**Hand-over note: enclosed spray solvent wet bench**

I spent Tuesday at a wafer fab that strips photoresist by hand in open baths. Operators breathe the vapour and cassettes get dropped. They want an enclosed, automatic spray solvent bench, dry in and dry out. With their sister sites and two similar enquiries, we expect 12 machines a year.

**Work**
- Cassette of 25 wafers, 200 mm: 233 wide, 203 long, 219 mm high, foot 136 mm wide, up to 3.5 kg wet. Four 12 mm pick-up pins, two at each end, 170 mm apart, 200 mm above the foot. 150 mm wafers come in the customer's adapter with the same foot and pins.
- Recipe: 20 min in stripper at up to 70 °C, 5 min in cleaner stripper, two alcohol rinses of 5 min, then 15 min for water rinse and drying. One cassette out every 40 min.
- The last rinse must pick up no metal.

**Place**
- Bay 2.1 m wide, 1.7 m deep with doors shut. A screen may swing into the left aisle.
- The 8 inch exhaust duct ends 2.7 m above the floor, at 250 Pa suction.
- Loading sill no higher than 1,150 mm.
- Raised floor: 1,000 kg dry.

**Services**
- 208 V, three phases, five wires, 60 A, 60 Hz.
- From above, 1 NPT: air 4.1 to 5.5 bar, nitrogen 2.8 to 4.1 bar, pure water 15 to 26 l/min at 4.1 bar, supplied and returned. Carbon dioxide from the customer's cylinder, 1/2 NPT.
- Through the floor: stripper, alcohol and waste 1/2 NPT, spent stripper 3/4 tube, water 1 1/2 NPT, spills 2 NPT.

**Safety**
- An open process door stops all motion inside.
- If power or air fails, no bath with wafers drains and nothing falls.
- Spill tray for 110% of the largest vessel.

The designer's answer:

**Fifty minutes of recipe, forty minutes a cassette**

The recipe adds up to 20 + 5 + 5 + 5 + 15 = 50 min. A single vessel that changes its liquids in turn needs 50 min before any filling or draining, so it misses the 40 min target. I give each step its own station: two stripper tanks, two alcohol tanks and a water dryer, in one row. The longest stay is then 20 min.

Each solvent tank is 255 mm wide inside, for a 233 mm cassette, and 300 mm long in front of its back wall, with an overflow chamber ahead of a saw-tooth weir. At a pitch of 280 mm the lids, 275 mm wide, pass each other by 5 mm. The dryer is 305 mm square inside and stands 350 mm from the last tank, because its overflow boxes and gutter surround it. The cabinet comes out at 1,730 mm wide.

The rim lies at 972 mm and the sill at 1,028 mm. The operator sets the cassette on a flared seat on the first tank's lid and takes it from another on the dryer's lid, so no width goes to loading places. The price is that the next cassette can't be loaded until the first tank is empty and its lid is shut.

**Getting over an open lid**

All five lids hinge at the rear, since a lid that slid sideways would cover its neighbour. An open tank lid stands 417 mm above its hinge, to about 1,409 mm. A robot arm from behind must pass over that and still dip 425 mm, so it has to start above 1,830 mm. I therefore put the robot in the head of the cabinet, over a ceiling at 1,593 mm, and let only a 25.4 mm square mast hang down through a slot. Two guards close the slot to about 3 mm on each side of the mast. At the lowest point the arm's underside is at 2,100 − 455 − 19 = 1,626 mm, still clear of the ceiling's lip. Clean air enters the robot's room through louvres and leaves down the slot, which keeps vapour off the motors.

Travel is 1,225 mm at 500 mm/s. A 16 mm ball screw with 10 mm lead would have to turn at 3,000 rpm, and at some 1.5 m long it whirls at roughly 1,000 rpm. I take a toothed belt behind a 5:1 gearbox: 1.27 N m × 5 / 0.0239 m = 266 N, rated at 250 N. The lift is only 462 mm, so there the same screw works at 1,800 rpm and gives about 715 N. Its motor has a brake.

The arm is 38 × 2 mm square tube. With 40 N at 430 mm it sags 0.09 mm, and its slope moves the hooks 0.25 mm at the end of the mast. The seats leave 3 mm at each end of the cassette, and their rims flare outward.

To leave a cassette under a shut lid, the hooks sink 25 mm and step 22 mm to the left. They clear the pins after 17.5 mm, but a cassette can stand 2.5 mm off in its seat, so a step of 18 mm could catch them by 2 mm. The longer step leaves 22 − 17.5 − 2.5 = 2 mm at worst, and 2.5 mm between the hooks and the tank's wall, so each station has to be taught with care.

**Lids that stay put**

Each lid has a 32 mm air cylinder with 100 mm stroke, under the deck, on a 70 mm crank. At both ends of the 90° swing the lever is about 49.5 mm. At 4.1 bar the rod side pulls 691 mm² × 0.41 = 283 N, so 14 N m. The dryer's lid, with its gas manifolds, needs an estimated 6.7 N m. A 25 mm cylinder would give about 8.4 N m, too little in hand for friction. Closed-centre valves trap the air when the current fails.

**Stripper, alcohol, water**

The four solvent tanks are 1.9 mm 316L sheet, welded and electropolished. Two spray bars in each carry 26 jets of 1 mm, one on each side of every wafer. At 20 l/min through 52 jets the liquid leaves at about 8 m/s. Stripper runs over the weir to a 28 litre reservoir, then through a diaphragm pump, a 0.2 µm filter and a 3 kW heater. Even if it took as much heat as water, 50 litres would need about an hour from 20 to 70 °C.

The dryer can't be stainless if the last rinse is to pick up no metal. I build it from 9.5 mm PVDF sheet, with a PVDF lid, nest and dump plug. The hooks, which dip into the dryer, are coated with PFA after welding. Water rises past the wafers and over weirs on all four sides, then drains slowly under alcohol vapour, and warm nitrogen from 21 nozzles finishes the job. A 400 N spring holds the dump plug shut against less than 10 N of water. Air opens it, so a lost supply keeps the bath.

The baths, vessels and pumps stand over a tub of about 1.65 × 1.31 m. Up to its lowest sling hole the mean depth is 75 mm, so 160 litres gross, and roughly 130 beside the vessels. The largest vessel is the waste tank, 67 litres.

**Current and sparks**

The switchgear sits in a nitrogen-swept box at the upper front, cooled through its back wall. The busiest phase carries 6.3 + 14.4 + 4.8 + 6.4 + 1.2 = 33 A. Sensors in the plenum are intrinsically safe. Carbon dioxide reaches six nozzles: three over the tanks, and one each in the box, the robot's room and the plenum.

**Twelve a year**

No tooling pays at this number. The frame is sawn 304 box tube, mostly 38 mm square, with 6 mm walls wherever screws need a thread. Panels and vessels are laser-cut and folded, so they keep to a few gauges and bends of one thickness inside radius. PVDF sheet is routed and welded, which asks for flat plates. Robot plates are milled from 6061. I buy servos, rails, screw, cylinders, pumps, valves, filters, heaters, transducers, hinges, latches and controls.

**Order**

Weld the base frame, tub, front and head frame; then deck, partitions and sides. Fit the feet. Bring tanks, dryer and lids in through the service opening, and the pumps, filters and pipes from the rear. Lower the robot through the roof onto beams that are faced after welding. Fit pneumatics and electrics, run most hoses and wires, then close the roof and hang the doors.

**Check against the brief**

- Cassette, 25 wafers, 3.5 kg: met; the fork is rated for 4 kg. 150 mm wafers depend on the customer's adapter.
- 40 min a cassette: the stations allow it, as long as the operator clears the dryer's lid in time; the 15 min in the dryer is to be tested.
- 70 °C: the heaters are set for 80 °C; heating time to be tested.
- No metal in the last rinse: not met; the supply water passes a stainless coupling in the roof. The coupling must be PVDF, which can't be welded to the steel, so its fastening has to be worked out, and the rinse then tested. The stainless hooks that enter the dryer are coated with PFA.
- Bay: met, about 1,880 × 1,515 mm over anchor lugs, grip cable and horn, without the screen.
- Duct: met; 8 inch collar at 2,380 mm.
- Sill: met, 1,028 mm.
- Mass: estimated at 780 kg, though adding up the pieces gives nearer 890. Either is under 1,000; to be weighed.
- Supply: met, 33 A of 60 A.
- Air, nitrogen, water, carbon dioxide and floor connections: threads and tube as asked. The spill valve's outlet faces sideways, and the 57 mm leg of an elbow wouldn't turn under the tub, 54 mm above the outlet's axis. A metal hose with 2 NPT ends therefore goes in the box, to lead down through the floor. At 4.1 bar the dryer's lid uses 48% of its cylinder's torque.
- Open door: not met yet. Drives lose torque on two channels and the valves lose their supply, but the belt axis has no brake and would coast on from 500 mm/s. Its drive must brake it before the torque goes, which takes a delayed safety relay; the delay has to be worked out, then the stop tested.
- Power or air failure: not met. Spring-shut valves and the lift's brake hold, but trapped air leaks, so an open lid can sink. Each lid's cylinder needs a spring-applied rod lock, and room for it has to be found under the deck. Whether the pumps' own check valves keep the strippers from running back, and how long trapped air holds a lid, are to be tested.
- Spill tray: met, about 130 litres against 74.

Weak spots remain. With 340 cm² of openings in the doors and the robot room's rear cover, the bench would pass an estimated 1,200 m³/h at 250 Pa, where benches of this kind usually draw about 1,450. That takes nearly half as much area again, if the duct still holds 250 Pa: at one and a half velocity pressures the 200 mm riser takes 101 Pa at the lower flow and 147 at the higher, so 1,450 / 1,200 × √(149 / 103) = 1.45. The mast's slot and the deck's holes can't grow with the rest, so I go to 1.6 times elsewhere: 549 cm² in the doors and rear cover, and 979 cm² of louvres behind the tanks instead of 592. The flow is to be measured. The electrical box is swept, not held at a pressure, so its safety rests on proving the flow. That misses the 25 Pa that NFPA 496 asks. Its door slots must give way to one small outlet, and a switch on the box's pressure must cut its power. Three things have to be worked out: the outlet's size against the box's leaks, a relief flap for the carbon dioxide, which can now leave by the slots, and a cut ahead of the main breaker, which sits in the box itself. Draining three tanks at once would bring about 64 litres to the 67 litre waste tank. The controller therefore opens one drain at a time, and only while that tank stands below its probe's upper point, which leaves room for 28 litres against one tank's 21. The model below doesn't have the PVDF coupling, the changes to the box, the lids' rod locks or the delayed safety relay yet; all four hold up its release.

design.py (build123d, millimetres) builds the pieces and their assembly, and ends with product, the parts list, where each made piece names the folder of its shop programs. Its other words: bodies: what moves as one, the first standing still; joins: how the copies of a body hold; joints: a tree, each at 0 in the pose drawn; stops: copies that meet at the end of a range; loops: pins that close a linkage; couples: gears, screws, belts and cables; cables: drawn only; order: each copy with the way it comes from, and how far; show: about six seconds of the product at work; yearly: how many are made in a year; spec: the ratings, loads, sizes and flows of such a product; drives: what moves each axis; tools: tool points with their payload; harnesses: wires and cables with their ends, holds and runs, cut to length. Part 1 of 12:

FILE: design.py
"""Enclosed spray solvent wet bench for cassettes of 150 and 200 mm wafers: four solvent tanks and an
alcohol dryer in a row, each under an air-driven lid, served by a two-axis robot."""
import math

from build123d import *


# ---------------------------------------------------------------- sizes
# Stock
THIN, SKIN, TANK_T, HEAVY, PLATE, BAR_T, LINK_T, FOOT_T = 1.21, 1.52, 1.9, 2.66, 3.04, 4.76, 6.35, 9.53
TUBE, TUBE_DEEP, TUBE_R = 38, 51, 3
TUBE_WALL, TAPPED_WALL, LIGHT_WALL = 2.5, 6, 2  # the light tube where a welded sheet backs it
GAP = 2  # round doors and between panels
FIT = 0.2  # round what is welded into an opening
CLEAR, COUNTERBORE = {3: 3.4, 4: 4.5, 5: 5.5, 6: 6.6, 10: 11}, {5: 10, 6: 11}
NPT_EIGHTH, NPT_QUARTER, NPT_HALF, NPT_ONE, NPT_ONE_HALF, NPT_TWO, G_QUARTER = 10.3, 13.7, 21.3, 33.4, 48.3, 60.3, 13.16
PITCH = {3: 0.5, 4: 0.7, 5: 0.8, 6: 1, 8: 1, 10: 1.5, 12: 1, 16: 2, 20: 1.5, 22: 1, 30: 1.5, 32: 1.5,
         NPT_EIGHTH: 0.941, NPT_QUARTER: 1.411, NPT_HALF: 1.814, NPT_ONE: 2.209, NPT_ONE_HALF: 2.209, NPT_TWO: 2.209, G_QUARTER: 1.337}
LINE_D, LINE_WALL, STUB_D, STUB_WALL, BEND = 12.7, 1.2, 19.05, 1.6, 2  # pressure and drain tube, bent at twice its diameter
LINE_BORE, STUB_BORE, FLARE_BORE = 10.2, 15.8, 7.9
HOSE_D, PILOT_HOSE_D = 6.35, 4
CLINCH_HOLE = 5.4  # for self-clinching nuts M4

# Cabinet
WIDTH, HEIGHT = 1730, 2280
DEPTH = 1400
BASE_Z = 100
DECK_Z = 914
SILL_Z, LINTEL_Z = 1028, 1593
HALF, INNER, POST_X = WIDTH / 2, WIDTH / 2 - TUBE, (WIDTH - TUBE) / 2
SPAN, BACK_Y = 2 * INNER, DEPTH - TUBE
REACH, MID_Y = BACK_Y - TUBE_DEEP, (BACK_Y + TUBE_DEEP) / 2
FLOOR_Z, HEAD_Z, TOP_Z, REAR_TOP_Z = BASE_Z + TUBE, LINTEL_Z + TUBE, HEIGHT - TUBE, HEIGHT - TUBE_DEEP
SIDE_TIERS = {"Lower": (FLOOR_Z, DECK_Z - TUBE), "Middle": (DECK_Z, LINTEL_Z), "Upper": (HEAD_Z, TOP_Z)}
FOOT_PLATE, FOOT_AT, CASTOR_AT, CASTOR_STEM = 170, 66, -20, 20
FOOT_STUD, FOOT_NUT_H = 16, 8
ANCHOR_AT, ANCHOR_HOLE = 75, 13.5  # a floor anchor M12 beside each foot
BEARER_Y = (480, 930)

# Doors
DOOR_DEEP, JAMB_W = 19, 15
DOOR_SWING = {"Upper": (151, 158), "Load": (170, 182), "Service": (166, 166)}  # left and right: each opens until it meets a fitting, the monitor or its own hinges
GASKET_W, GASKET_T, GASKET_SHUT = 9, 4.5, 3  # a door's edge squeezes the foam by a third
MULLION_X, MULLION_W, HEAD_MULLION_W, FASCIA_X = 390, 58, 84, 577
OPENINGS = {"Upper": (HEAD_MULLION_W / 2, FASCIA_X, HEAD_Z, TOP_Z),
            "Load": (MULLION_X + MULLION_W / 2, INNER, SILL_Z, LINTEL_Z),
            "Service": (MULLION_W / 2 - MULLION_X, MULLION_X - MULLION_W / 2, SILL_Z, LINTEL_Z)}
LEAVES = {**OPENINGS, "Service": (-0.5, *OPENINGS["Service"][1:])}  # what one right-hand door fills
HINGE_W, HINGE_H, HINGE_T, HINGE_AXIS, HINGE_HOLE, HINGE_HOLES = 52, 48, 6.5, 7, 16, 26
HINGE_PITCH = {"Upper": 236, "Load": 210, "Service": 210}
STRAP_OFF, RING_T = 150, 1  # an upper door's earth screw from its middle hinge, and the ring under it
LOUVRE, LOUVRE_PITCH, LOUVRE_Z = (77, 6.5), (96, 24.5), 2194
VENT, VENT_PITCH, VENT_Z, SERVICE_VENT_X = (57, 16), 30, 1544, 299
WINDOW, WINDOW_Z, PANE_LAP, PANE_T, PANE_R = (288, 420), 1274, 14, 6, 6
PULL_X, PULL_Z, PULL_HOLES, PULL_D, PULL_OUT = 442, 1312, 96, 8, 30
UPPER_LATCH, SERVICE_LATCH, LATCH_D, PAWL_L = (82, 1933), (78, 1554), 56, 33
LOCK_X, LOCK_Z, LOCK_FACE, LOCK_HOLES, ARMATURE_T = 462, 1544, (40, 56), 30, 10

# Fascias: places from the machine's middle and the floor
PANEL_HOLE, FLUSH_HOLE, LEGEND_T, BUTTON_STROKE = 22.4, 30.5, 1.5, 4  # holes to IEC 60947-5-1
FASCIA_SCREW_X, FASCIA_SCREW_PITCH, CONTROL_X = 855, 141, 721
FASCIA_OPENING, FASCIA_LIP, FASCIA_LIP_ROOM = (INNER - FASCIA_X - TUBE, TOP_Z - HEAD_Z), 7.5, 6
FASCIA_GASKET_T, FASCIA_GASKET_SHUT, BOX_TONGUE = 8, 6.6, 8
POWER_AT, BUZZER_AT, KEY_AT = (-793, 1772), (-CONTROL_X, 1772), (-647, 1774)
STOP_AT, EMO_AT, READY_Z = (-785, 1691), (-642, 1691), 1691
TOWER_Z, TOWER, TOWER_HOLES, LENS_H, LENS_PITCH, LENS_Z, LENS_SPINE = 1931, (84, 188, 38), 150, 20, 29, 3, 20
HORN_Z, HORN, HORN_HOLES = 2112, 122, 84
GAUGE_Z, GAUGE_D, GAUGE_HOLE, ALARM_Z = 1938, 121, 104, 1818
START_AT = (-630, 941)
# Legend and sign plates: width, height, and the plate's middle as seen from its hole
LEGENDS = {"Power": (58, 60, -8, 10), "Ready": (80, 55, 0, 10), "Alarm": (50, 58, 0, -10), "Start": (54, 72, 0, 0)}
GAUGE_LEGEND, LEGEND_BEVEL = (114, 76), 1
DOOR_SIGN, DOOR_SIGN_AT, FIRE_SIGN, FIRE_SIGN_AT = (166, 119), (-456, 1710), (122, 84), ((CONTROL_X, 2228), (0, 825))

# Front below the sill
PAN, ROLL_Z, FLAP_Z, ROLL_BOX_Y, LIP_Z = 13, 833, 558, 80, 822
CENTRE_W, CORNER_X = 192, 580
FLAP_H, FLAP_W = ROLL_Z - GAP - FLAP_Z, CORNER_X - CENTRE_W / 2 - 2 * GAP
FLAP_X, FLAP_MID = (CORNER_X + CENTRE_W / 2) / 2, FLAP_Z + FLAP_H / 2
ROLL_COVER, ROLL_COVER_X, ROLL_COVER_Z = (484, 126), 557, 941
CORNER_COVER, CORNER_COVER_X = (194, 250), 701
COVER_R, COVER_SEAM, COVER_EDGE, COVER_SCREW_X = 19, 0.4, 6, 192
BACKING_OUT, BACKING_IN = 5, 13
RECESS, RECESS_Z, PULL_STATION, PULL_STATION_Z, PULL_STATION_HOLES = (136, 172, 70), 694, (98, 130, 62), 712, 84
SLIDE_LATCH, SLIDE_LATCH_X, SLIDE_LATCH_DROP, SLIDE_TRAVEL = (21, 45), 170, 31, 7
PIANO_L, PIANO_AXIS, FLAP_SWING = 440, 1.5, {"Front flap": 180, "Bay flap": 90}

# Rear: the bay's opening and the one-piece cover over it
BAY_Z, BAY_SILL, BAY_TOP, BAY_LIP, BAY_LIP_FOOT, BAY_WALL_Y, BAY_ROOF_Z = 1012, 980, 1405, 32, 25, 1088, 1500
REAR_OPENING = ((SPAN - TUBE) / 2, BAY_SILL - TUBE - FLOOR_Z)
REAR_FRAME_W, REAR_SCREW_EDGE, REAR_SCREWS, BAY_LATCH_X, BAY_HINGE_X = 24, 13, 3, 550, 560
STAY_X, STAY_Z, STAY_LUG, STAY_EYE = 805, 1290, (30, 16, 40), 32
STIFFENER, STIFFENER_Z = 25, 1262  # a square tube across the flap, from stay to stay
HEAD_COVER, HEAD_COVER_Z = (SPAN - 2 * GAP, REAR_TOP_Z - BAY_TOP - TUBE_DEEP - 2 * GAP), (REAR_TOP_Z + BAY_TOP + TUBE_DEEP) / 2
COVER_STRIP_L, COVER_STRIP_PITCH = HEAD_COVER[1] - 2 * PAN, 355
LIFT_LOOP, LIFT_LOOP_FOOT, LIFT_LOOP_X = (110, 30, 40), 35, 600  # on the roof
EXHAUST_D, EXHAUST_AT, EXHAUST_TOP = 203.2, (695, 1225), 2380  # 8 inch duct collar
ROOF_PORTS = {"water in": -700, "water out": -620, "nitrogen": -420, "air": -340}
ROOF_PORT_Y, PORT_D, PORT_L, PORT_THREAD, PORT_RUNOUT, ADAPTER_L = 1250, 44.5, 60, 20, 4, 30
DAMPER_Z, DAMPER_D, DAMPER_SHAFT, DAMPER_BOSS, DAMPER_LOCK, DAMPER_SWING, RISER_TAP_Z = 2160, 194, 12, (20, 22), 45, 90, 1900
HEAD_LOUVRES, HEAD_LOUVRE, HEAD_LOUVRE_AT = (4, 3), (77, 13), (400, 185)  # two banks let clean air into the robot's room
ROOF_PLAY = 6  # all round the riser and the conduit hubs, which are welded in before it; only clean air enters there
HATCH_W, HATCH_Y, HATCH_SCREW_PITCH = 740, 650, 500  # in the roof, over the robot

# Tub, deck and partitions
TUB_H, TUB_FALL, DRAIN_BORE = 110, 1 / 50, 52  # the floor falls to the rear wall
TUB_Y = MID_Y - TUB_FALL * TUB_H / 2
TUB_VALVE, TUB_VALVE_ENDS, TUB_BALL, TUB_STEM, TUB_LEVER = 88, (54, 66), (76, 50), 14, (180, 22, 4)
TUB_DRAIN = (0, 1312)  # so that the valve's lever stands behind the rear mullion
SLING_HOLE, SLING_HOLES, SLING_HOLE_DROP = 14, 1000, 16
DRIP_LAP, DRIP_OUT = 8, 36
WALL_Y, HOOD_Y, HOOD_Z, BOX_Y, MAST_SLOT, LINER_LAP = 720, 800, 1200, 290, 70, 12
SLOT_GUARD = (1400, 50, 24)
DECK_TOP = DECK_Z + TANK_T
SHELF_X, SHELF_Y, SHELF_Z = (-795, -45), (846, 1290), 290
SHELF_WINDOW, SHELF_WINDOW_PITCH, SHELF_WINDOW_Y = (210, 180, 190), 240, 1096
DECK_GROMMET_X, DECK_GROMMET_Y = 795, 655

# Tanks
TANK_Y, TANK_PITCH, DRYER_X, RIM_Z = 330, 280, 615, 972
TANK_X = tuple(-575 + k * TANK_PITCH for k in range(4))  # ultrasonic, megasonic, alcohol 1, alcohol 2
STATIONS = (*TANK_X, DRYER_X)
DECK_RAIL = 229  # from the tanks' middle
TANK_W, TANK_L, TANK_H, WEIR_BOX, WEIR_DROP, SEAT_DEEP = 255, 300, 350, 42, 57, 325
TANK_FRONT, TANK_BACK = -TANK_L / 2 - WEIR_BOX - TANK_T, TANK_L / 2 + TANK_T
FLANGE_W, FLANGE_L, FLANGE_SCREW_X = 276, 2 * DECK_RAIL + TUBE, 100
SEAT, SEAT_WINDOW, SEAT_RIM, SEAT_FLARE, SEAT_RELIEF = (141, 209), (116, 170), 22, 25, 4
LOAD_SLOT, LOAD_SLOT_PITCH, LOAD_SCREW_PITCH, SEAT_RISER = (120, 25), 75, 140, (40, 170, 30)
SPRAY_X, SPRAY_Y, SPRAY_Z, SPRAY_JET, SPRAY_AIM = 108, 192, 55, 1, 50  # the jets cross the wafers' middle, and meet the far wall 40 under the weir
TRANSDUCER_Y = -20  # leaves 30 mm round both stubs for the welding head
STUB_L, STUB_Y = 40, (-172, 130)  # overflow and floor drain
LEVEL_TAPS, CONNECTOR_L, TRANSDUCER_PORT = ((80, -112), (55, -230)), 38, (80, 128, -40)  # process and low level; purge
NOTCH_PITCH, NOTCH_H, WEIR_SLOT = 22.5, 12, 7
DRYER, DRYER_T, DRYER_H = 305, 9.5, 375
DRYER_OUT = DRYER + 2 * DRYER_T
CHUTE_W, CHUTE_OUT, CHUTE_H, CHUTE_WALL, COVER_RIM, COVER_SIDE = 238, 32, 60, 6, 9, 310  # the overflow boxes outside the weirs
LAUNDER, LAUNDER_H, GUTTER_H, LEDGE = 410, 110, 55, (140, 30)  # the gutter under them and the ledge that carries it
NEST_T, NEST_OPEN, NEST_FOOT, NEST_HOLE, NEST_PITCH, BLADE_X, RIB_Y = 6, (215, 190), (142, 215), 6.5, 16, 18, 40
PROBE_AT, PROBE_D, PROBE_Z, PROBE_LOOP, WATER_Y = (72, 178), 1.6, 16, 22, 115
LAUNDER_PIPE, LAUNDER_BORE, LAUNDER_DRAIN_Y = (26.7, 2.9), 21, -185  # 3/4 inch, schedule 40

# Dump valve under the dryer
DUMP_Z, DUMP_PORT, DUMP_BORE, DUMP_STROKE, DUMP_OUT = RIM_Z - DRYER_H - DRYER_T, 50, 90, 25, 95
DUMP_BODY, DUMP_CHANNEL, DUMP_SOCKET, DUMP_INLET_Z = (200, 140, 55), (46, 42), 8, -30
DUMP_OUTLET, DUMP_PIPE_WALL, DUMP_ROD_THREAD, DUMP_PLUG_THREAD, DUMP_CONE = 38, 5.1, 20, 26, 14
DUMP_BELLOWS, DUMP_CUFF = 90, (58, 35)
DUMP_COVER, DUMP_HOLES, DUMP_PLUG, DUMP_ROD, DUMP_NOSE, DUMP_AIR = (130, 25), 80, (70, 18), 12, (30, 14), (40, -14)
DUMP_CYLINDER, DUMP_PISTON, DUMP_HUB, DUMP_FLANGE_T = (56, 115), 50, 96, 15
CORD, GROOVE_W, GROOVE_DEEP, PLUG_RING, COVER_RING, ROD_SEAL = 3, 4, 2.5, 55, 95, (20, 5)
PLUG_GROOVE, COVER_GROOVE = PLUG_RING + 1.5 + GROOVE_W, COVER_RING + CORD  # the plug's ring is stretched onto its seat

# Dryer lid, from the middle of the rim
DRYER_LID, DRYER_LID_TAIL, DRYER_PIVOT = (342, 332), 180, Vector(0, 190, -10)
DRYER_PIN, PIN_THREAD = (8, 30), (6, 11)  # shoulder screws ISO 7379
DRYER_ARM_W, DRYER_BLOCK_W, DRYER_BLOCK_H, LUG_R, LUG_FILLET, LUG_PLAY = 20, 40, 30, 14, 5.5, 0.5
PIN_SEAT = DRYER_PIN[1] - DRYER_ARM_W - 2 * LUG_PLAY
MANIFOLD_PITCH, MANIFOLD_L, MANIFOLD_H, MANIFOLD_W, NOZZLES, NOZZLE_PITCH = 95, 280, 20, (26, 20), 7, 28
GALLERY_D, MANIFOLD_WAY, MANIFOLD_INLET = 9, (266, 12, 10), 8
GAS_BAR, GAS_BAR_Y, GAS_ELBOW_X, GAS_ELBOW_TURN, GAS_HOSE_X = (DRYER_OUT - 2 * DRYER_ARM_W, 30, 25), 124, 120, 70, 60

# Lids: the hinge from the tanks' middle
LID_Y, LID_Z, LID_SWING, LID_LAP, LID_TAIL, LID_DEEP = 215, 992, 90, 8, 190, 13
LID_SHAFT, LID_BORE, LID_SHAFT_L, LID_ARM_X, LID_BLOCK_X, LID_BLOCK_W = 12.7, 12, 266, 93, 115, 36
LID_JOURNAL, LID_BOSS, LID_SCREW_Y, LID_SCREW_PITCH = LID_BLOCK_W + 0.5, 14, 237, 18
APRON, APRON_STEP, APRON_R = 167, (14, -86), 6  # the last lid's right edge, and how far and where it steps back
CRANK, CRANK_PIN, CYLINDER_Y, CYLINDER_SHUT, CYLINDER_STROKE, CLEVIS_H = 70, 8, 272, 246, 100, 25
CRANK_AT = Vector(0, LID_Y + CRANK * math.cos(math.radians(LID_SWING / 2)), LID_Z + CRANK * math.sin(math.radians(LID_SWING / 2)))
CYLINDER_L = CYLINDER_SHUT + CYLINDER_STROKE - 0.5
CYLINDER_LEAN = math.degrees(math.asin((CYLINDER_Y - CRANK_AT.Y) / CYLINDER_L))
CYLINDER_Z = CRANK_AT.Z - CYLINDER_L * math.cos(math.radians(CYLINDER_LEAN))
CYLINDER_RAIL_Z, CHEEK_X, CHEEK_W = CYLINDER_Z - CLEVIS_H, 10.1, 28
CYLINDER_PORTS, CYLINDER_PORT_OUT = (167, 23), 30  # air to open, air to shut
CYLINDER_BORE, CYLINDER_TUBE, CYLINDER_CAP, CYLINDER_ROD, CYLINDER_FLOOR, PISTON_H = 32, 33.6, 38, 12, 30, 12
PISTON_Z = CYLINDER_FLOOR + CYLINDER_L - CYLINDER_SHUT + PISTON_H / 2  # its middle, with the lid shut
DRYER_LEAN, DRYER_CRANK_W, DRYER_CRANK_EYE, DRYER_TONGUE = 22, 19, 12, 20  # the dryer's cylinder leans over the deck rail
DRYER_CRANK_AT = DRYER_PIVOT + Vector(0, CRANK, 0).rotate(Axis.X, LID_SWING / 2 + DRYER_LEAN)
DRYER_CYLINDER_AT = DRYER_CRANK_AT - Vector(0, 0, CYLINDER_L).rotate(Axis.X, DRYER_LEAN)
REED_Z = (PISTON_Z - 2 * (CRANK_AT.Z - LID_Z), PISTON_Z)  # lid open, lid shut

# Cassette for 200 mm wafers (wafer slots 200)
WAFER_D, WAFER_T, WAFER_PITCH, WAFERS, WAFER_Z, CASSETTE_WINDOW = 200, 0.725, 6.35, 25, 118, (170, (48, 90))
SLOT_SPAN, SLOT_VEE = WAFER_D + 2, 40
CASSETTE, CASSETTE_FOOT, CASSETTE_Z, TRUNNION_X, TRUNNION_Z, TRUNNION_D = (233, 203, 219), 136, 1072, 85, 200, 12

# Robot
ROBOT_X = TANK_X[2]
X_RANGE, Z_RANGE = (TANK_X[0] - ROBOT_X - 25, DRYER_X - ROBOT_X + 10), (-455, 7)
DIP = RIM_Z - SEAT_DEEP - CASSETTE_Z  # here the cassette stands on its seat; the hooks sink further to let go of it
RAIL_W, RAIL_H, RAIL_PITCH, RAIL_SEAT, GUIDE_H, GUIDE_HOLES, GUIDE_L = 20, 17.5, 120, 9, 30, (36, 32), 77.5  # profile rail 20, screwed at every second hole; the others are capped flush
SLIDE_Y, SLIDE, SLIDE_Z, SLIDE_WEB, SLIDE_CHANNEL = 760, (174, 160, 32), 2060, 14, 66
SLIDE_SINK = 17  # of the screws into the carriages
SPIGOT, NUT_D = 50, 28  # of the motors and the gearbox; of the ball nut
COLUMN, COLUMN_Z = (200, 740, 16), 1802
COLUMN_Y = SLIDE_Y + SLIDE[2] + GUIDE_H
BED, BED_Z, BED_SCREW_PITCH, BED_SCREW_COUNT = (1570, 300, 13), 1810, 480, 4
BED_Y = COLUMN_Y + COLUMN[2] + GUIDE_H
BEAM_SKIM, DOWEL, DOWEL_OUT = 1, (4, 16), 4
BEAM_Y, BEAM_OFF = BED_Y + BED[2] - BEAM_SKIM + TUBE / 2, (BED[1] - TUBE) / 2
X_RAIL_L, X_RAIL_OFF, Z_RAIL_L, Z_RAIL_Z, GUIDE_X, GUIDE_Z = 1480, 95, 640, 1830, 65, 40
PULLEY_X, PULLEY_TEETH, BELT_PITCH, BELT_W, BELT_OUT, GEAR = 730, 30, 5, 15, 15, 5
PULLEY_R = PULLEY_TEETH * BELT_PITCH / (2 * math.pi)
BELT_BACK, BELT_TOOTH = 1.17, ((-1.5, 0.57), (-0.7, 2.5), (0.7, 2.5), (1.5, 0.57))  # HTD 5M, from the pitch line
CLAMP_L, CLAMP_HOLES, CLAMP_Z, SET_SCREW_Z = 70, 50, 32, -12.5
SCREW_Z, SCREW_L, SCREW_LEAD, SCREW_AXIS, NUT_Z, NUT_BLOCK, NUT_HOLES = 1515, 565, 10, 25, 2020, (52, 40), (40, 16)
NUT_SCREWS = tuple((19 * math.cos(math.radians(a)), 19 * math.sin(math.radians(a))) for a in (45, 135, 225, 315))
SUPPORT_HOLES, MOTOR_PLATE, MOTOR_PLATE_HOLES, MOTOR_HOLES = 46, 12, 84, 70 / math.sqrt(2)
MOTOR_Z = COLUMN_Z - COLUMN[1] / 2 - MOTOR_PLATE
MOTOR_L, MOTOR_PLUG = {"X": 100, "Z": 136}, 39
BUFFER_D, BUFFER_L, BUFFER_STUD, BUFFER_HOLE, BUFFER_RING = 25, 20, 10, 15, (30, 17)
STOP_D, STOP_L, STOP_THREAD, STOP_Z = 25, 50, 24, 55
IDLER_THROW, IDLER_BUSH, IDLER_HEX, IDLER_COLLAR = 3, 20, (27, 8), 30
JOURNAL_L, LOCK_NUT = 36, (22, 8)
ARM_FLANGE, ARM_HOLES, ARM_Z, ARM_WALL, MAST, MAST_FOOT, YOKE_Z = 76, 58, 2100, 2, 25.4, 50, 1465
HOOK_Y, HOOK_JAW, HOOK_BACK, HOOK_TIP, HOOK_NECK, HOOK_ROOT, HOOK_BAR = 108, 7, 18, (11.5, 8), 45, 26, 25  # from the middle of a pick-up pin
COUPLING_Z, COUPLING_SCREWS = SCREW_Z - 81, ((13, 7), (13, 37))
CHAIN_R, CHAIN_H, CHAIN_W, CHAIN_RUN, CHAIN_HOLES, CHAIN_FOOT = 48, 23, 48, 372, 28, 6
CHAIN_END_L, CHAIN_END_T = 30, 8
TRAY_Z = BED_Z + BED[1] / 2

# Spray guns on the side walls, and flame detectors
GUNS, GUN_OFF, GUN_Z, GUN_FEED_Z, COIL_Z, COIL_R, COIL_PITCH, COIL_TURNS = ((-1, 290), (1, 200), (1, 285)), 21, 1400, 992, 1115, 14, 12, 14
GUN_BRACKET, DETECTOR_AT, DETECTOR_DIP, DETECTOR_HOLES = (44, 24), (770, 505, 1490), 40, 84
DETECTOR_ARM, DETECTOR_FOOT, DETECTOR_BOX = WALL_Y - DETECTOR_AT[1], (70, 45), (24, 36, 22)
DETECTOR_LEADS = ((-11, -16), (11, -16))  # across the bracket, and from its face

# Monitor and its arm: places of the three upright pivots
MONITOR, MONITOR_Z, MONITOR_TURN, MONITOR_OFF, VESA = (538, 315, 48), 1468, 11, 50, 100
SHOULDER, ELBOW, WRIST = Vector(-903, 90, 1524), Vector(-1108, 150, 1612), Vector(-1258, 44, 1488)
ARM_HUB, ARM_SPINDLE, ARM_PIN, LOWER_ARM, LOWER_ARM_Z, UPPER_ARM = (36, 40), 20, 10, 26, (14, -22), (36, 32)
LIFT_PIVOT, WRIST_PIVOT, LINK_DROP, LINK_PIN, LINK_W, ARM_CHEEKS = (36, 48), (-28, 36), 26, 6, 12, 20  # the lift's parallelogram, from the elbow and from the wrist
TILT_OFF, KNUCKLE_W, ARM_PEG, ARM_LIFT, MONITOR_TILT = 30, 16, (4, 11), (-4, 74), (-5, 15)  # a peg in an arc ends the lift, a screw the tilt
ARM_MOUNT_Z = (1440, 1540)
SOCKET_Y, SOCKET_Z, SOCKET_OUT, MONITOR_SOCKETS = (135, 170), 1676, 4, ((-20, -80), (20, -80))  # video and power
USB_MOUTH = (9, 3.2)  # USB-C, which carries the video out and the touch back

# Enabling grip on the left wall
GRIP_SOCKET_AT, GRIP_AT, GRIP_HOLDER = (620, 1720), (420, 1100), (44, 30, 22)
GRIP_D, GRIP_L, GRIP_OFF, GRIP_NECK, GRIP_TAIL, GRIP_TRIGGER, GRIP_TRIGGER_Z = 42, 140, 32, 20, 45, (16, 60), 85

# Pneumatic bay: x, and heights over its floor
BAY_PANEL_T, BAY_PANEL_H, BAY_PANELS, BAY_TRAY = 12, 315, {"Regulator": (-378, 291), "Dryer": (293, 560)}, (-365, 560, 1338)
TRAY_SCREWS = tuple((x, y) for x in (-355, 545) for y in (1200, 1265))
BAY_FACE, TRAY_TOP = BAY_WALL_Y + BAY_PANEL_T, BAY_Z + BAY_PANEL_T
REGULATORS = (*((x, 195) for x in (463, 354, 228, 116, 3, -110, -222)), (-338, 245), (-338, 120))
REGULATOR_HOLES, REGULATOR_EAR, REGULATOR_AXIS, TAG, TAG_Z = 40, 48, 30, (51, 32), 292
METER_X, METER_PITCH, METER_Y, METER_STAND, METER_Z, METER_PORTS = 72, 51, 1265, (205, 150), 74, 76
METER_STEM, METER_STEM_HOLE, PURGE_BORE, PURGE_AXIS = 10, 10.5, 8, -14
STEM_RING, STEM_GLAND = (9.5, 2), (13, 2.6)  # bore and cord; diameter and depth
DISPLAY, DISPLAY_Y, DISPLAY_Z = (27, 22, 2), 3, 25  # of the digital switches
PURGE_SWITCH_X, PURGE_SWITCH_H, PILOT_X, PILOT_Y = (-4, 58), 40, (225, 325, 425), 1235
LEVEL_X, LEVEL_PITCH, LEVEL_Y, LEVEL_BAR = -195, 36, 1245, (300, 60, 12)
LEVEL_EAR, LEVEL_PEG = 24, 5  # a switch has a screw at one end and a peg at the other
CHASE_D, CHASE_WALL, CHASE_SEAT, CHASE_AT = 76.2, 4, 3, (-490, 1135)
CHASE_OUT, CHASE_SEAL_T, CHASE_HOSES_D, CHASE_HOSES_Y = 30, 10, 26, 8
THROTTLE_PLATE, THROTTLE_Z, THROTTLE_PITCH = (72, 215), 212, 46
VALVE_PITCH, VALVE_PORTS, VALVE_H, VALVE_FEED_H = 19, 18, 60, 44
TANK_VALVES, EXHAUST_VALVE_H, EXHAUST_VALVE_LEAD = 9, 80, (-12, 48, 36)
LID_VALVES_AT, DRYER_VALVES_AT, TANK_VALVES_AT = (-690, 1215), (492, 1140), (-195, 378)
SWIVEL_Y, SWIVEL_Z, SWIVEL_WAY, SWIVEL_L, VALVE_COIL = -18, 62, (-2, 1, 2), 22, (2, 56)  # the elbows on the tank valves, and the coils over them
TANK_VALVES_L, TANK_VALVES_IN, TANK_VALVES_ON = TANK_VALVES * VALVE_PITCH + 28, (-35, -40), 16
LEVEL_PORT, LEVEL_OUT, RESTRICTOR_Y, PURGE_BAR = (6.8, 30), (-21, 46), 50, (200, 22, 25)
OUTLET_PITCH, OUTLET_DROP, OUTLETS, BULKHEAD_D = 20, 44, 6, 22
GASES = ("air", "nitrogen")
THROTTLE_L, THROTTLE_PORTS = 56, ((13, 7), (-13, 7))
GROMMET_AT, HOT_GROMMET_AT, ROOF_GROMMET_AT, GROMMET_D = (-410, 1195), (610, 1115), (60, 1200), 22
VALVE_GROMMET_AT = (-480, 1298)
TRUNK_AT, TRUNK_D = {"valve": (588, 1322), "level": (-540, 1300)}, 35
HEATER, HEATER_X, HEATER_Z, HEATER_PORT, GAS_VALVE_IN = (180, 110, 70), (86, 362), 395, (112, -30, 35), (34, 22)

# Under the deck
TUB_Z, STUB_Z, SPRAY_TEE_Z = FLOOR_Z + TANK_T, RIM_Z - TANK_H - STUB_L, RIM_Z - TANK_H + SPRAY_Z
TEE, FILL_PORT, DRAIN_PORT, UNIT_PORT, UNIT_PORT_Z = 25, 45, 40, 80, 32  # from the middle of a fitting to its weld ends
FILL_PILOT, DRAIN_PILOT = (32, -82), (38, -100)
CLAMP_D, CLAMP_W, BALL_VALVE_L, FLOW_HEAD = 32, 12, 70, 75  # clamp unions; the valve and the flow switch at a heater's outlet
LINK_L, DRAIN_RUN = TANK_PITCH - 2 * FILL_PORT - 2 * TEE, 135
RESERVOIR, RESERVOIR_OFF, RESERVOIR_Y, WASTE_W, WASTE_X = (260, 550, 230), -40, 385, 610, 120  # 28 and 67 litres
FLOOR_FALL, HAND_HOLE, HAND_HOLE_AT, CAP_PORTS, CAP_PORT_H = 48, (101.6, 97.4), (-60, 530), 60, 42
RESERVOIR_TOP, RESERVOIR_BACK, SUCTION_Z = TUB_Z + RESERVOIR[2] + TANK_T, RESERVOIR_Y + RESERVOIR[1] / 2, 20
TUB = Pos(0, RESERVOIR_BACK, TUB_Z) * Rot(-math.degrees(math.atan(TUB_FALL)), 0, 0) * Pos(0, -RESERVOIR_BACK, 0)  # the wet face of the tub's floor
FILL_AT, SENSOR_BOSS, BATH_PROBE = (40, 600), 22, (10, 210)
PUMP_OFF, PUMP_Y, PUMP_HOLES, PUMP_PORT, PUMP_PORT_Z, PUMP_AIR = -125, 930, (130, 100), 115, (30, 200), (30, 180)
PUMP_X = tuple(x + PUMP_OFF for x in TANK_X[:3])
FILTER_OFF, FILTER_Y, BATH_HEATER_OUT = -28, PUMP_Y + 2 * UNIT_PORT + LINK_L, 290
FLOOR_PORT_D, FLOOR_PORT_H, FLOOR_PORT_Y, OUTLET_D = 32, 30, 745, 60
SPENT_AT = (TANK_X[0], FLOOR_PORT_Y)  # this pipe ends plain under the tub, for a 3/4 tube fitting
FLOOR_PORTS = {"stripper": (TANK_X[1] + FILL_AT[0] - FILL_PORT - TEE, FLOOR_PORT_Y),
               "alcohol": (TANK_X[3] - FILL_PORT - TEE, FLOOR_PORT_Y), "waste": (80, 1100)}
CANISTER, CANISTER_AT, CANISTER_PORTS, LEAK_AT = (150, 300), (480, 960), 60, (-700, TUB_DRAIN[1])
CANISTER_FILL, CANISTER_PROBE, CANISTER_RELIEF = (-24, 22), (24, 22), (0, -38)
CANISTER_VALVE = (TUB * Pos(*CANISTER_AT) * Pos(*CANISTER_FILL, CANISTER[1] + FILL_PORT)).position
TAP_HOLE, FLOOR_PORT_FLANGE, WELD_FLANGE_T = 3, 48, 2
ROLL_TAPS, BOX_TAPS = ((-770, 859), (-740, 859)), ((40, 2225), (80, 2225))  # purge in and its proof; purge in and exhaust gauge
PURGE_TEE_L, PURGE_BRANCH = 49, 22

# Fire protection
CO2_AT, CO2_Z, CO2_RUN_Z, CO2_CHASE_Y, CO2_THROUGH = (0, 1150), HEIGHT - TANK_T - FLOOR_PORT_H - TEE, 1680, CHASE_AT[1] - 22, 46
NOZZLE_FOOT, HEADER_Y, HEADER_PITCH = 15, 420, 620
CO2_ROOM = (-785, LINTEL_Z - SKIN - NOZZLE_FOOT)
HEADER_X = tuple(DRYER_X - k * HEADER_PITCH for k in (2, 1, 0))  # over the strippers, the alcohol baths and the dryer

# Bent tubes: diameter, wall, and the legs from corner to corner
LINE, DRAIN_LINE = (LINE_D, LINE_WALL), (STUB_D, STUB_WALL)
PORT_SEATS = {name: (x, y - TUB_FALL * FLOOR_PORT_H) for name, (x, y) in FLOOR_PORTS.items()}  # each port leans with the floor
PORT_TOP, WASTE_PORT_TOP = ((TUB * Pos(*PORT_SEATS[name]) * Pos(0, -LINE_D / 2, FLOOR_PORT_H)).position.Z for name in ("alcohol", "waste"))
PIPES = {"Spray bar": (*LINE, (0, TANK_L / 2 + SPRAY_Y, 0), (TEE - SPRAY_X, 0, 0)),
         "Suction pipe": (*DRAIN_LINE, (0, 4 * STUB_D, 0), (0, 0, SHELF_Z + PUMP_PORT_Z[0] - TUB_Z - SUCTION_Z), (0, PUMP_Y - PUMP_PORT - RESERVOIR_BACK - 4 * STUB_D, 0)),
         "Discharge pipe": (*LINE, (0, 4 * LINE_D, 0), (2 * FILTER_OFF - PUMP_OFF, 0, UNIT_PORT_Z - PUMP_PORT_Z[1]), (0, UNIT_PORT + LINK_L - PUMP_PORT - 4 * LINE_D, 0)),
         "Feed pipe": (*LINE, (0, 0, SHELF_Z + BATH_HEATER_OUT - SPRAY_TEE_Z + TEE), (0, PUMP_Y - UNIT_PORT - BALL_VALVE_L - TANK_Y - SPRAY_Y, 0)),
         "Drain pipe": (*DRAIN_LINE, (DRAIN_RUN - DRAIN_PORT, 0, 0), (0, 0, RESERVOIR_TOP - STUB_Z + DRAIN_PORT)),
         "Spent pipe": (*DRAIN_LINE, (0, 0, STUB_Z - DRAIN_PORT - BASE_Z), (0, TANK_Y + STUB_Y[1] + DRAIN_PORT - FLOOR_PORT_Y, 0)),
         "Stripper pipe": (*LINE, (0, 0, RESERVOIR_TOP + FILL_PORT - PORT_TOP), (0, FILL_AT[1] + TEE - FLOOR_PORT_Y, 0)),
         "Alcohol pipe": (*LINE, (0, 0, SPRAY_TEE_Z - 3 * TEE - FILL_PORT - PORT_TOP), (0, TANK_Y + SPRAY_Y + TEE - FLOOR_PORT_Y, 0)),
         "Canister pipe": (*LINE, (0, CANISTER_VALVE.Y - FLOOR_PORT_Y - TEE, 0), (0, 0, CANISTER_VALVE.Z - PORT_TOP - TEE), (CANISTER_VALVE.X - FILL_PORT - FLOOR_PORTS["alcohol"][0], 0, 0)),
         "Waste pipe": (*LINE, (0, 0, SHELF_Z + PUMP_PORT_Z[1] - WASTE_PORT_TOP), (PUMP_X[2] - FLOOR_PORTS["waste"][0], 0, 0), (0, PUMP_Y + PUMP_PORT - FLOOR_PORTS["waste"][1], 0)),
         "Launder pipe": (*LAUNDER_PIPE, (0, LAUNDER_DRAIN_Y + DUMP_BODY[1] / 2, 0), (0, 0, DECK_TOP - LAUNDER_H - DRYER_T - DUMP_Z - DUMP_INLET_Z)),
         "Header bend": (*LINE, (0, HEADER_Y - WALL_Y + CO2_THROUGH, 0), (HEADER_X[0] - TEE - CO2_ROOM[0], 0, 0)),
         "Fire main": (*LINE, (0, ROOF_PORT_Y - CO2_AT[1] - TEE, 0), (0, 0, CO2_RUN_Z - CO2_Z), (0, CO2_CHASE_Y - ROOF_PORT_Y, 0), (CHASE_AT[0] - CO2_AT[0], 0, 0),
                       (0, 0, CO2_ROOM[1] + TEE - CO2_RUN_Z)),
         "Room fire pipe": (*LINE, (CO2_ROOM[0] - CHASE_AT[0] + TEE, 0, 0), (0, WALL_Y - CO2_THROUGH - CO2_CHASE_Y, 0))}
BOX_PIPE_L, FIRE_PIPE_L = CO2_AT[1] - 3 * TEE - BOX_Y + CO2_THROUGH, HEADER_PITCH - 2 * TEE
WATER_OUTLET = Pos(DRYER_X + DUMP_OUT, TANK_Y, TUB_Z + TUB_FALL * (RESERVOIR_BACK - TANK_Y))
DUMP_PIPE_TOP, DUMP_PIPE_FOOT = DUMP_Z - DUMP_BODY[2] + DUMP_SOCKET - DUMP_BELLOWS, WATER_OUTLET.position.Z + PORT_L / 2 - PORT_THREAD
OVERFLOW_L, DUMP_PIPE_L = RIM_Z - TANK_H - RESERVOIR_TOP, DUMP_PIPE_TOP - DUMP_PIPE_FOOT

# Electrical box
BACKPLATE, BACKPLATE_HOLES, STANDOFF_L = (490, 560), (460, 530), 13
BACKPLATE_X, BACKPLATE_Z = (HEAD_MULLION_W / 2 + FASCIA_X) / 2, (HEAD_Z + TOP_Z) / 2
BACKPLATE_Y = BOX_Y - SKIN - STANDOFF_L - BAR_T
BOX_LOW, BOX_HIGH, COLLAR = HEAD_Z - 5, TOP_Z + 5, (102, 51)
DIN_L, DIN_H, DIN_END, ROW_OFF = 420, 7.5, 10, 8  # the rows lie a little outboard of their plate's middle
DIN_ROWS, DUCT_ROWS = {"Power": (-35, -222), "Control": (175, -35, -222)}, (60, -130)
END_CLAMP = (9.5, 45, 30)
DUCT_W, DUCT_H, DUCT_SLOT, DUCT_PITCH, DUCT_L = 40, 80, 11, 20, {"Power": 280, "Control": DIN_L}
UPRIGHT_X, UPRIGHT_Z = (DIN_L + DUCT_W) / 2 - ROW_OFF, sum(DUCT_ROWS) / 2 - 10
# Devices: width, height, depth, and the terminals of each tier, from the front
DEVICES = {"Main breaker": (76, 130, 70, 3), "Contactor": (55, 122, 120, 3, 2), "Distribution block": (88, 75, 70, 4, 12), "Circuit breaker": (36, 85, 72, 2),
           "Heater breaker": (36, 85, 72, 2), "Control breaker": (18, 85, 72, 1), "Heater relay": (22.5, 90, 110, 2, 2), "Power terminals": (100, 60, 50, 12), "Terminal row": (200, 50, 45, 40),
           "Heater contactor": (18, 85, 72, 2, 2), "Earth bar": (54, 50, 50, 6, 6), "Fuse terminals": (25, 70, 55, 3),
           "Power supply": (40, 125, 113, 3, 4), "Controller": (110, 100, 75, 16), "Safety relay": (45, 100, 115, 6),
           "Computer": (55, 130, 110, 3), "Fire panel": (160, 130, 100, 3, 16), "Servo drive": (40, 144, 170, 3, 10), "Generator": (80, 144, 170, 3, 3),
           "Bus station": (110, 100, 75, 28), "Output module": (63, 100, 75, 18, 18), "Barrier module": (90, 100, 75, 26, 26)}
BREAKER_AT, BREAKER_HOLES, DRIVE_AT, GENERATOR_AT, DRIVE_HOLES = (-175, 150), 90, ((-65, 180), (-10, 180)), ((70, 180), (165, 180)), 156
# A drive's sockets: place, pitch and pins. The motor's is rated 630 V; the others carry 24 V at most
DRIVE_SOCKETS = {"brake": (-64, 3.81, 2), "power": (-40, 7.62, 4), "encoder": (0, 3.81, 4), "home": (40, 3.81, 3)}
SOCKET_MOUTH = {3.81: (11.4, 6.5), 7.62: (15.4, 8.5)}  # width and depth
HUBS = SUPPLY_AT, AGENT_AT = (-485, 232), (450, 232)  # conduits: the supply, and the line to the carbon dioxide's release valve
EARTH_AT, EARTH_NUT_H = ((-610, 2130), (-610, 2050)), 6
COOLER, COOLER_X, COOLER_HOLES, COOLER_PORT, COOLER_PORTS = (150, 420, 150), 735, (110, 390), 110, 250  # two of 20 W/K and the walls shed 400 W at 8 K
BUSH_L, BUSH_BORE = 20, 23
GLAND_D, GLAND_BORES, GLAND_AT = 32, {"Cable": 15.5, "Power": 23}, (("Cable", -770, 2210), ("Cable", -790, 1660), ("Power", -732, 1660))

# Cable ways and sensors
MOUNT_H, LEAD_HOLE, LEAD_D, BOSS_D = 5, 12, 5.2, 16
BAR_Z, SIDE_BAR, BAR_FOOT = 1640, (-760, 1015), 125
CABLE_BARS = {"control": (125, BAR_Z), "power": (185, BAR_Z), "flame": (732, 1480), "heater": (1040, 1475)}
PIPES["Side bar"] = (*LINE, (0, BAR_FOOT, 0), (0, BAR_FOOT, BAR_Z - BOX_LOW + LINE_D / 2), (0, SIDE_BAR[1] - BOX_Y - LINE_D - BAR_FOOT, 0),
                     (0, 0, BAY_Z + LINE_D / 2 - BAR_Z), (0, -BAR_FOOT, 0))
CONDUIT_AT, RELEASE_Y, ROLL_LOW = (-MULLION_X, 64), 46, ROLL_Z + 8
ASTRAGAL_SENSOR_X, ASTRAGAL_SENSOR_DROP, ASTRAGAL_TAB_Y = 6, 38, 28
BOX_GROMMETS = ((-LOCK_X, 76), (SERVICE_LATCH[0], 100), (LOCK_X, 76), (ASTRAGAL_SENSOR_X, 96))
DROP_AT, SENSOR_DROP_AT, LINK_AT, STATION_AT, STATION_L, PROBE_GROMMET_X = (-500, 1058), (-770, 1137), (-750, 1350), (-680, 1200), 280, 765
PARTITION, PARTITION_ROOM = (3, 70, 85), 5
TAB, TAB_Y, DOOR_SENSOR_D, HOME_SENSOR_D, X_HOME, Z_HOME = (22, 26), 33, 12, 8, (-625, 27), (-15, 238)

CUT = Mode.SUBTRACT
SIDES = (-1, 1)


# ---------------------------------------------------------------- features
def ends(size):
    """A span as its two ends; a plain number is a length about zero."""
    return sorted(size) if isinstance(size, tuple) else (-size / 2, size / 2)


def row(pitch, count, middle=0):
    return [middle + pitch * (k - (count - 1) / 2) for k in range(count)]


def grid(across, up, nx=2, ny=2, at=(0, 0)):
    return [(x, y) for x in row(across, nx, at[0]) for y in row(up, ny, at[1])]


def block(x, y, z, r=0, mode=Mode.ADD):
    """A rectangle with corners of radius r, extruded along z."""
    (x0, x1), (y0, y1), (z0, z1) = ends(x), ends(y), ends(z)
    with BuildSketch(Plane.XY.offset(z0)) as outline:
        with Locations(((x0 + x1) / 2, (y0 + y1) / 2)):
            RectangleRounded(x1 - x0, y1 - y0, r) if r else Rectangle(x1 - x0, y1 - y0)
    extrude(outline.sketch, z1 - z0, mode=mode)


def rounds(d, span, at=((0, 0),), plane=Plane.XY, mode=Mode.ADD):
    """Circles on a plane, extruded over a span of its normal."""
    low, high = ends(span)
    with BuildSketch(plane.offset(low)) as circles:
        with Locations(*at):
            Circle(d / 2)
    extrude(circles.sketch, high - low, mode=mode)


def holes(d, span, at=((0, 0),), plane=Plane.XY):
    rounds(d, span, at, plane, CUT)


def slots(size, span, at, turn=0, plane=Plane.XY):
    low, high = ends(span)
    with BuildSketch(plane.offset(low)) as outline:
        with Locations(*at):
            SlotOverall(*size, rotation=turn)
    extrude(outline.sketch, high - low, mode=CUT)


def pockets(size, span, at, plane=Plane.XY):
    low, high = ends(span)
    with BuildSketch(plane.offset(low)) as outline:
        with Locations(*at):
            Rectangle(*size)
    extrude(outline.sketch, high - low, mode=CUT)


def prism(points, span, plane=Plane.XY, r=0, mode=Mode.ADD):
    low, high = ends(span)
    with BuildSketch(plane.offset(low)) as outline:
        Polygon(*points, align=None)
        if r:
            fillet(outline.vertices(), r)
    extrude(outline.sketch, high - low, dir=plane.z_dir, mode=mode)

def lug(foot, eye, r, span, plane=Plane.XY):
    """A round eye, joined by its tangents to the ends of an open outline that runs anticlockwise."""
    touches = []
    for end, s in ((foot[-1], 1), (foot[0], -1)):
        spoke = Vector(end) - Vector(eye)
        touches.append(Vector(eye) + spoke.normalized().rotate(Axis.Z, s * math.degrees(math.acos(r / spoke.length))) * r)
    prism([*foot, *[(p.X, p.Y) for p in touches]], span, plane)
    rounds(2 * r, span, [eye], plane)


def hexagon(flats, span, mode=Mode.ADD):
    r = flats / math.sqrt(3)
    prism([(r * math.cos(k * math.pi / 3), r * math.sin(k * math.pi / 3)) for k in range(6)], span, mode=mode)


def turned(profile, mode=Mode.ADD):
    """A profile of (radius, z), revolved about z."""
    with BuildSketch(Plane.XZ) as section:
        Polygon(*profile, align=None)
    revolve(section.sketch, Axis.Z, mode=mode)


def countersinks(screw, z, at):
    with Locations(*[(x, y, z) for x, y in at]):
        CounterSinkHole(CLEAR[screw] / 2, 1.12 * screw, counter_sink_angle=90)


def counterbores(screw, z, at, deep=None):
    with Locations(*[(x, y, z) for x, y in at]):
        CounterBoreHole(CLEAR[screw] / 2, COUNTERBORE[screw] / 2, deep or screw + 1)


def folded(points, t, span, plane=Plane.YZ, radius=1):
    """A sheet bent at an inside radius of so many thicknesses: one face runs through the points, the metal lies to their left."""
    face = [Vector(p) for p in points]
    ways = [(b - a).normalized() for a, b in zip(face, face[1:])]
    lefts = [Vector(-w.Y, w.X) for w in ways]
    back = [p + (a + b) * (t / (1 + a.dot(b))) for p, a, b in zip(face, lefts[:1] + lefts, lefts + lefts[-1:])]
    low, high = ends(span)
    with BuildSketch(plane.offset(low)) as section:
        Polygon(*[(p.X, p.Y) for p in face + back[::-1]], align=None)
        for k in range(1, len(face) - 1):
            outside, inside = (face[k], back[k]) if ways[k - 1].cross(ways[k]).Z > 0 else (back[k], face[k])
            fillet(section.vertices().sort_by_distance(inside)[0], radius * t)
            fillet(section.vertices().sort_by_distance(outside)[0], (radius + 1) * t)
    extrude(section.sketch, high - low, dir=plane.z_dir)


def pan(w, h, deep, t=SKIN):
    """A panel with its face on z = 0 and four flanges folded back, relieved at the corners."""
    # The corners are then welded shut and ground round; they are drawn open
    relief = 4 * t + 0.6
    for plane, across, along in ((Plane.YZ, h, w), (Plane.XZ, w, h)):
        folded([(across / 2, -deep), (across / 2, 0), (-across / 2, 0), (-across / 2, -deep)], t, along - relief, plane)


def box_tube(length, w, deep, wall):
    block(w, deep, length, TUBE_R)
    block(w - 2 * wall, deep - 2 * wall, length, max(TUBE_R - wall, 0), CUT)


def tube(length, w=TUBE, deep=TUBE, tapped=(), wall=TUBE_WALL):
    """A sawn box tube along z; tapped: (thread, [(x, z), ...]) in its -y wall, which calls for the heavy tube."""
    with BuildPart() as part:
        box_tube(length, w, deep, TAPPED_WALL if tapped else wall)
        for thread, at in tapped:
            holes(thread, (deep / 2 - TAPPED_WALL, deep / 2), at, Plane.XZ)
    return part.part


def pipe(d, wall, length):
    with BuildPart() as part:
        rounds(d, (0, length))
        holes(d - 2 * wall, (0, length))
    return part.part


def pipe_corners(name):
    corners = [Vector()]
    for leg in PIPES[name][2:]:
        corners.append(corners[-1] + leg)
    return corners


def bent_pipe(name):
    d, wall, first = PIPES[name][:3]
    with BuildPart() as part:
        with BuildLine():
            FilletPolyline(*pipe_corners(name), radius=BEND * d)
        with BuildSketch(Plane((0, 0, 0), z_dir=first)):
            Circle(d / 2)
            Circle(d / 2 - wall, mode=CUT)
        sweep()
    return part.part


def plate(w, h, t, r=0, drilled=(), opening=None):
    """A flat plate on z = 0; drilled: (diameter, places); opening: width, height and corner radius."""
    with BuildPart() as part:
        block(w, h, (0, t), r)
        if opening:
            block(opening[0], opening[1], (0, t), opening[2], CUT)
        for d, at in drilled:
            holes(d, (0, t), at)
    return part.part


def panel(w, h, deep, drilled=(), t=SKIN):
    with BuildPart() as part:
        pan(w, h, deep, t)
        for d, at in drilled:
            holes(d, (-t, 0), at)
    return part.part


def other_hand(piece):
    with BuildPart() as part:
        add(piece)
        mirror(about=Plane.YZ, mode=Mode.REPLACE)
    return part.part


def size_of(opening):
    return opening[1] - opening[0], opening[3] - opening[2]


def middle_of(opening):
    return (opening[0] + opening[1]) / 2, (opening[2] + opening[3]) / 2


def seen_from(origin, places):
    return [(x - origin[0], y - origin[1]) for x, y in places]


def hinge_holes(kind, x):
    return [(x, z) for middle in row(HINGE_PITCH[kind], 3) for z in row(HINGE_HOLES, 2, middle)]


# ---------------------------------------------------------------- frame, TIG welded and ground flush
HINGE_IN = HINGE_HOLE - GAP / 2  # a hinge's screws from the edge of its door or post
FLANGE_SCREWS = [(x + s * FLANGE_SCREW_X, TANK_Y - DECK_RAIL) for x in TANK_X for s in SIDES]
LID_SCREWS = [(x, LID_SCREW_Y) for s in SIDES for x in row(LID_SCREW_PITCH, 2, s * LID_BLOCK_X)]
DRYER_SCREWS = grid(2 * FLANGE_SCREW_X, 0, 2, 1, (0, LID_SCREW_Y))
BLOCK_SCREWS = [(x + u, TANK_Y + v) for x in STATIONS for u, v in (DRYER_SCREWS if x == DRYER_X else LID_SCREWS)]
BED_SCREWS = grid(BED_SCREW_PITCH, 2 * BEAM_OFF, BED_SCREW_COUNT, 2)


def make_cross_rail():
    return tube(SPAN)


def make_side_rail():
    return tube(REACH, wall=LIGHT_WALL)


def make_front_leg():
    return tube(SILL_Z - BASE_Z)


def make_rear_post():
    return tube(REAR_TOP_Z - BASE_Z, wall=LIGHT_WALL)


def make_rear_mullion():
    return tube(REAR_OPENING[1])


def make_front_rail():
    return tube(WIDTH - 2 * SKIN, deep=TUBE_DEEP)


def make_bay_rail():
    return tube(SPAN, deep=TUBE_DEEP, wall=LIGHT_WALL)


def make_rail_cap():
    return plate(TUBE_DEEP, TUBE, SKIN, TUBE_R)


def make_right_door_post():
    return tube(LINTEL_Z - SILL_Z, deep=TUBE_DEEP, tapped=[(5, hinge_holes("Load", HINGE_IN - TUBE / 2))])


def make_left_door_post():
    with BuildPart() as part:
        add(other_hand(make_right_door_post()))
        holes(6, (-TUBE / 2, TAPPED_WALL - TUBE / 2), [(0, z - (SILL_Z + LINTEL_Z) / 2) for z in ARM_MOUNT_Z], Plane.YZ)
    return part.part


def make_mullion():
    return tube(LINTEL_Z - SILL_Z, MULLION_W, tapped=[(5, hinge_holes("Service", HINGE_IN - MULLION_W / 2))])


def make_head_post():
    return tube(TOP_Z - HEAD_Z, deep=TUBE_DEEP, tapped=[(4, grid(0, FASCIA_SCREW_PITCH, 1, 5, (FASCIA_SCREW_X - POST_X, 0)))])


def make_head_jamb():
    with BuildPart() as part:
        add(tube(TOP_Z - HEAD_Z, tapped=[(5, hinge_holes("Upper", HINGE_IN - TUBE / 2))]))
        holes(5, (-TUBE / 2, TAPPED_WALL - TUBE / 2), plane=Plane.XZ)  # for the door's earth strap
    return part.part


def make_head_mullion():
    w = HEAD_MULLION_W / 2
    with BuildPart() as part:
        folded([(w, -TUBE), (w, 0), (-w, 0), (-w, -TUBE)], SKIN, TOP_Z - HEAD_Z, Plane.XZ)
    return part.part


def make_deck_rail():
    """One pattern serves in front, under the tanks' flanges, and behind, under the lids' bearings."""
    return tube(SPAN, tapped=[(6, [(0, x) for x, _ in FLANGE_SCREWS] + [(DECK_RAIL - LID_SCREW_Y, x) for x, _ in BLOCK_SCREWS])])


def make_rail_hanger():
    return tube(DECK_Z - CYLINDER_RAIL_Z)


def make_robot_post():
    return tube(HEIGHT - DOOR_DEEP - GAP - LINTEL_Z)


def make_robot_beam():
    """The faces of both are milled to one plane after welding, and seat the robot's bed."""
    with BuildPart() as part:
        add(tube(SPAN - 2 * TUBE, tapped=[(6, grid(0, BED_SCREW_PITCH, 1, BED_SCREW_COUNT))]))
        block(TUBE, (-TUBE / 2, BEAM_SKIM - TUBE / 2), SPAN, mode=CUT)
    return part.part


def make_foot_plate():
    return plate(FOOT_PLATE, FOOT_PLATE, FOOT_T, TUBE_R, [(FOOT_STUD, [(FOOT_AT, FOOT_AT), (CASTOR_AT, CASTOR_AT)])])


def make_levelling_foot():
    with BuildPart() as part:
        turned([(0, 0), (40, 0), (40, 5), (14, 26), (8, 26), (8, 135), (0, 135)])
        hexagon(24, (26, 35))
        block((0, ANCHOR_AT + 20), 50, (0, 5), 12)  # the base swivels on the stud
        holes(ANCHOR_HOLE, (0, 5), [(ANCHOR_AT, 0)])
    return part.part


def make_foot_nut():
    with BuildPart() as part:
        hexagon(24, (0, FOOT_NUT_H))
        turned([(FOOT_STUD / 2, 0), (12, 0), (14, 1.5), (14, FOOT_NUT_H - 1.5), (12, FOOT_NUT_H), (FOOT_STUD / 2, FOOT_NUT_H)], Mode.INTERSECT)
    return part.part


def make_castor():
    with BuildPart() as part:
        rounds(63, 29, [(20, -53)], Plane.XZ)
        fillet(part.edges().filter_by(GeomType.CIRCLE), 3)
        rounds(10, 36, [(20, -53)], Plane.XZ)
        for s in SIDES:
            prism([(-16, -15), (16, -15), (32, -62), (10, -62)], (s * 15, s * 18), Plane.XZ)
        rounds(48, (-18, -7))
        hexagon(27, (-7, 0))
        rounds(FOOT_STUD, (0, CASTOR_STEM))
    return part.part
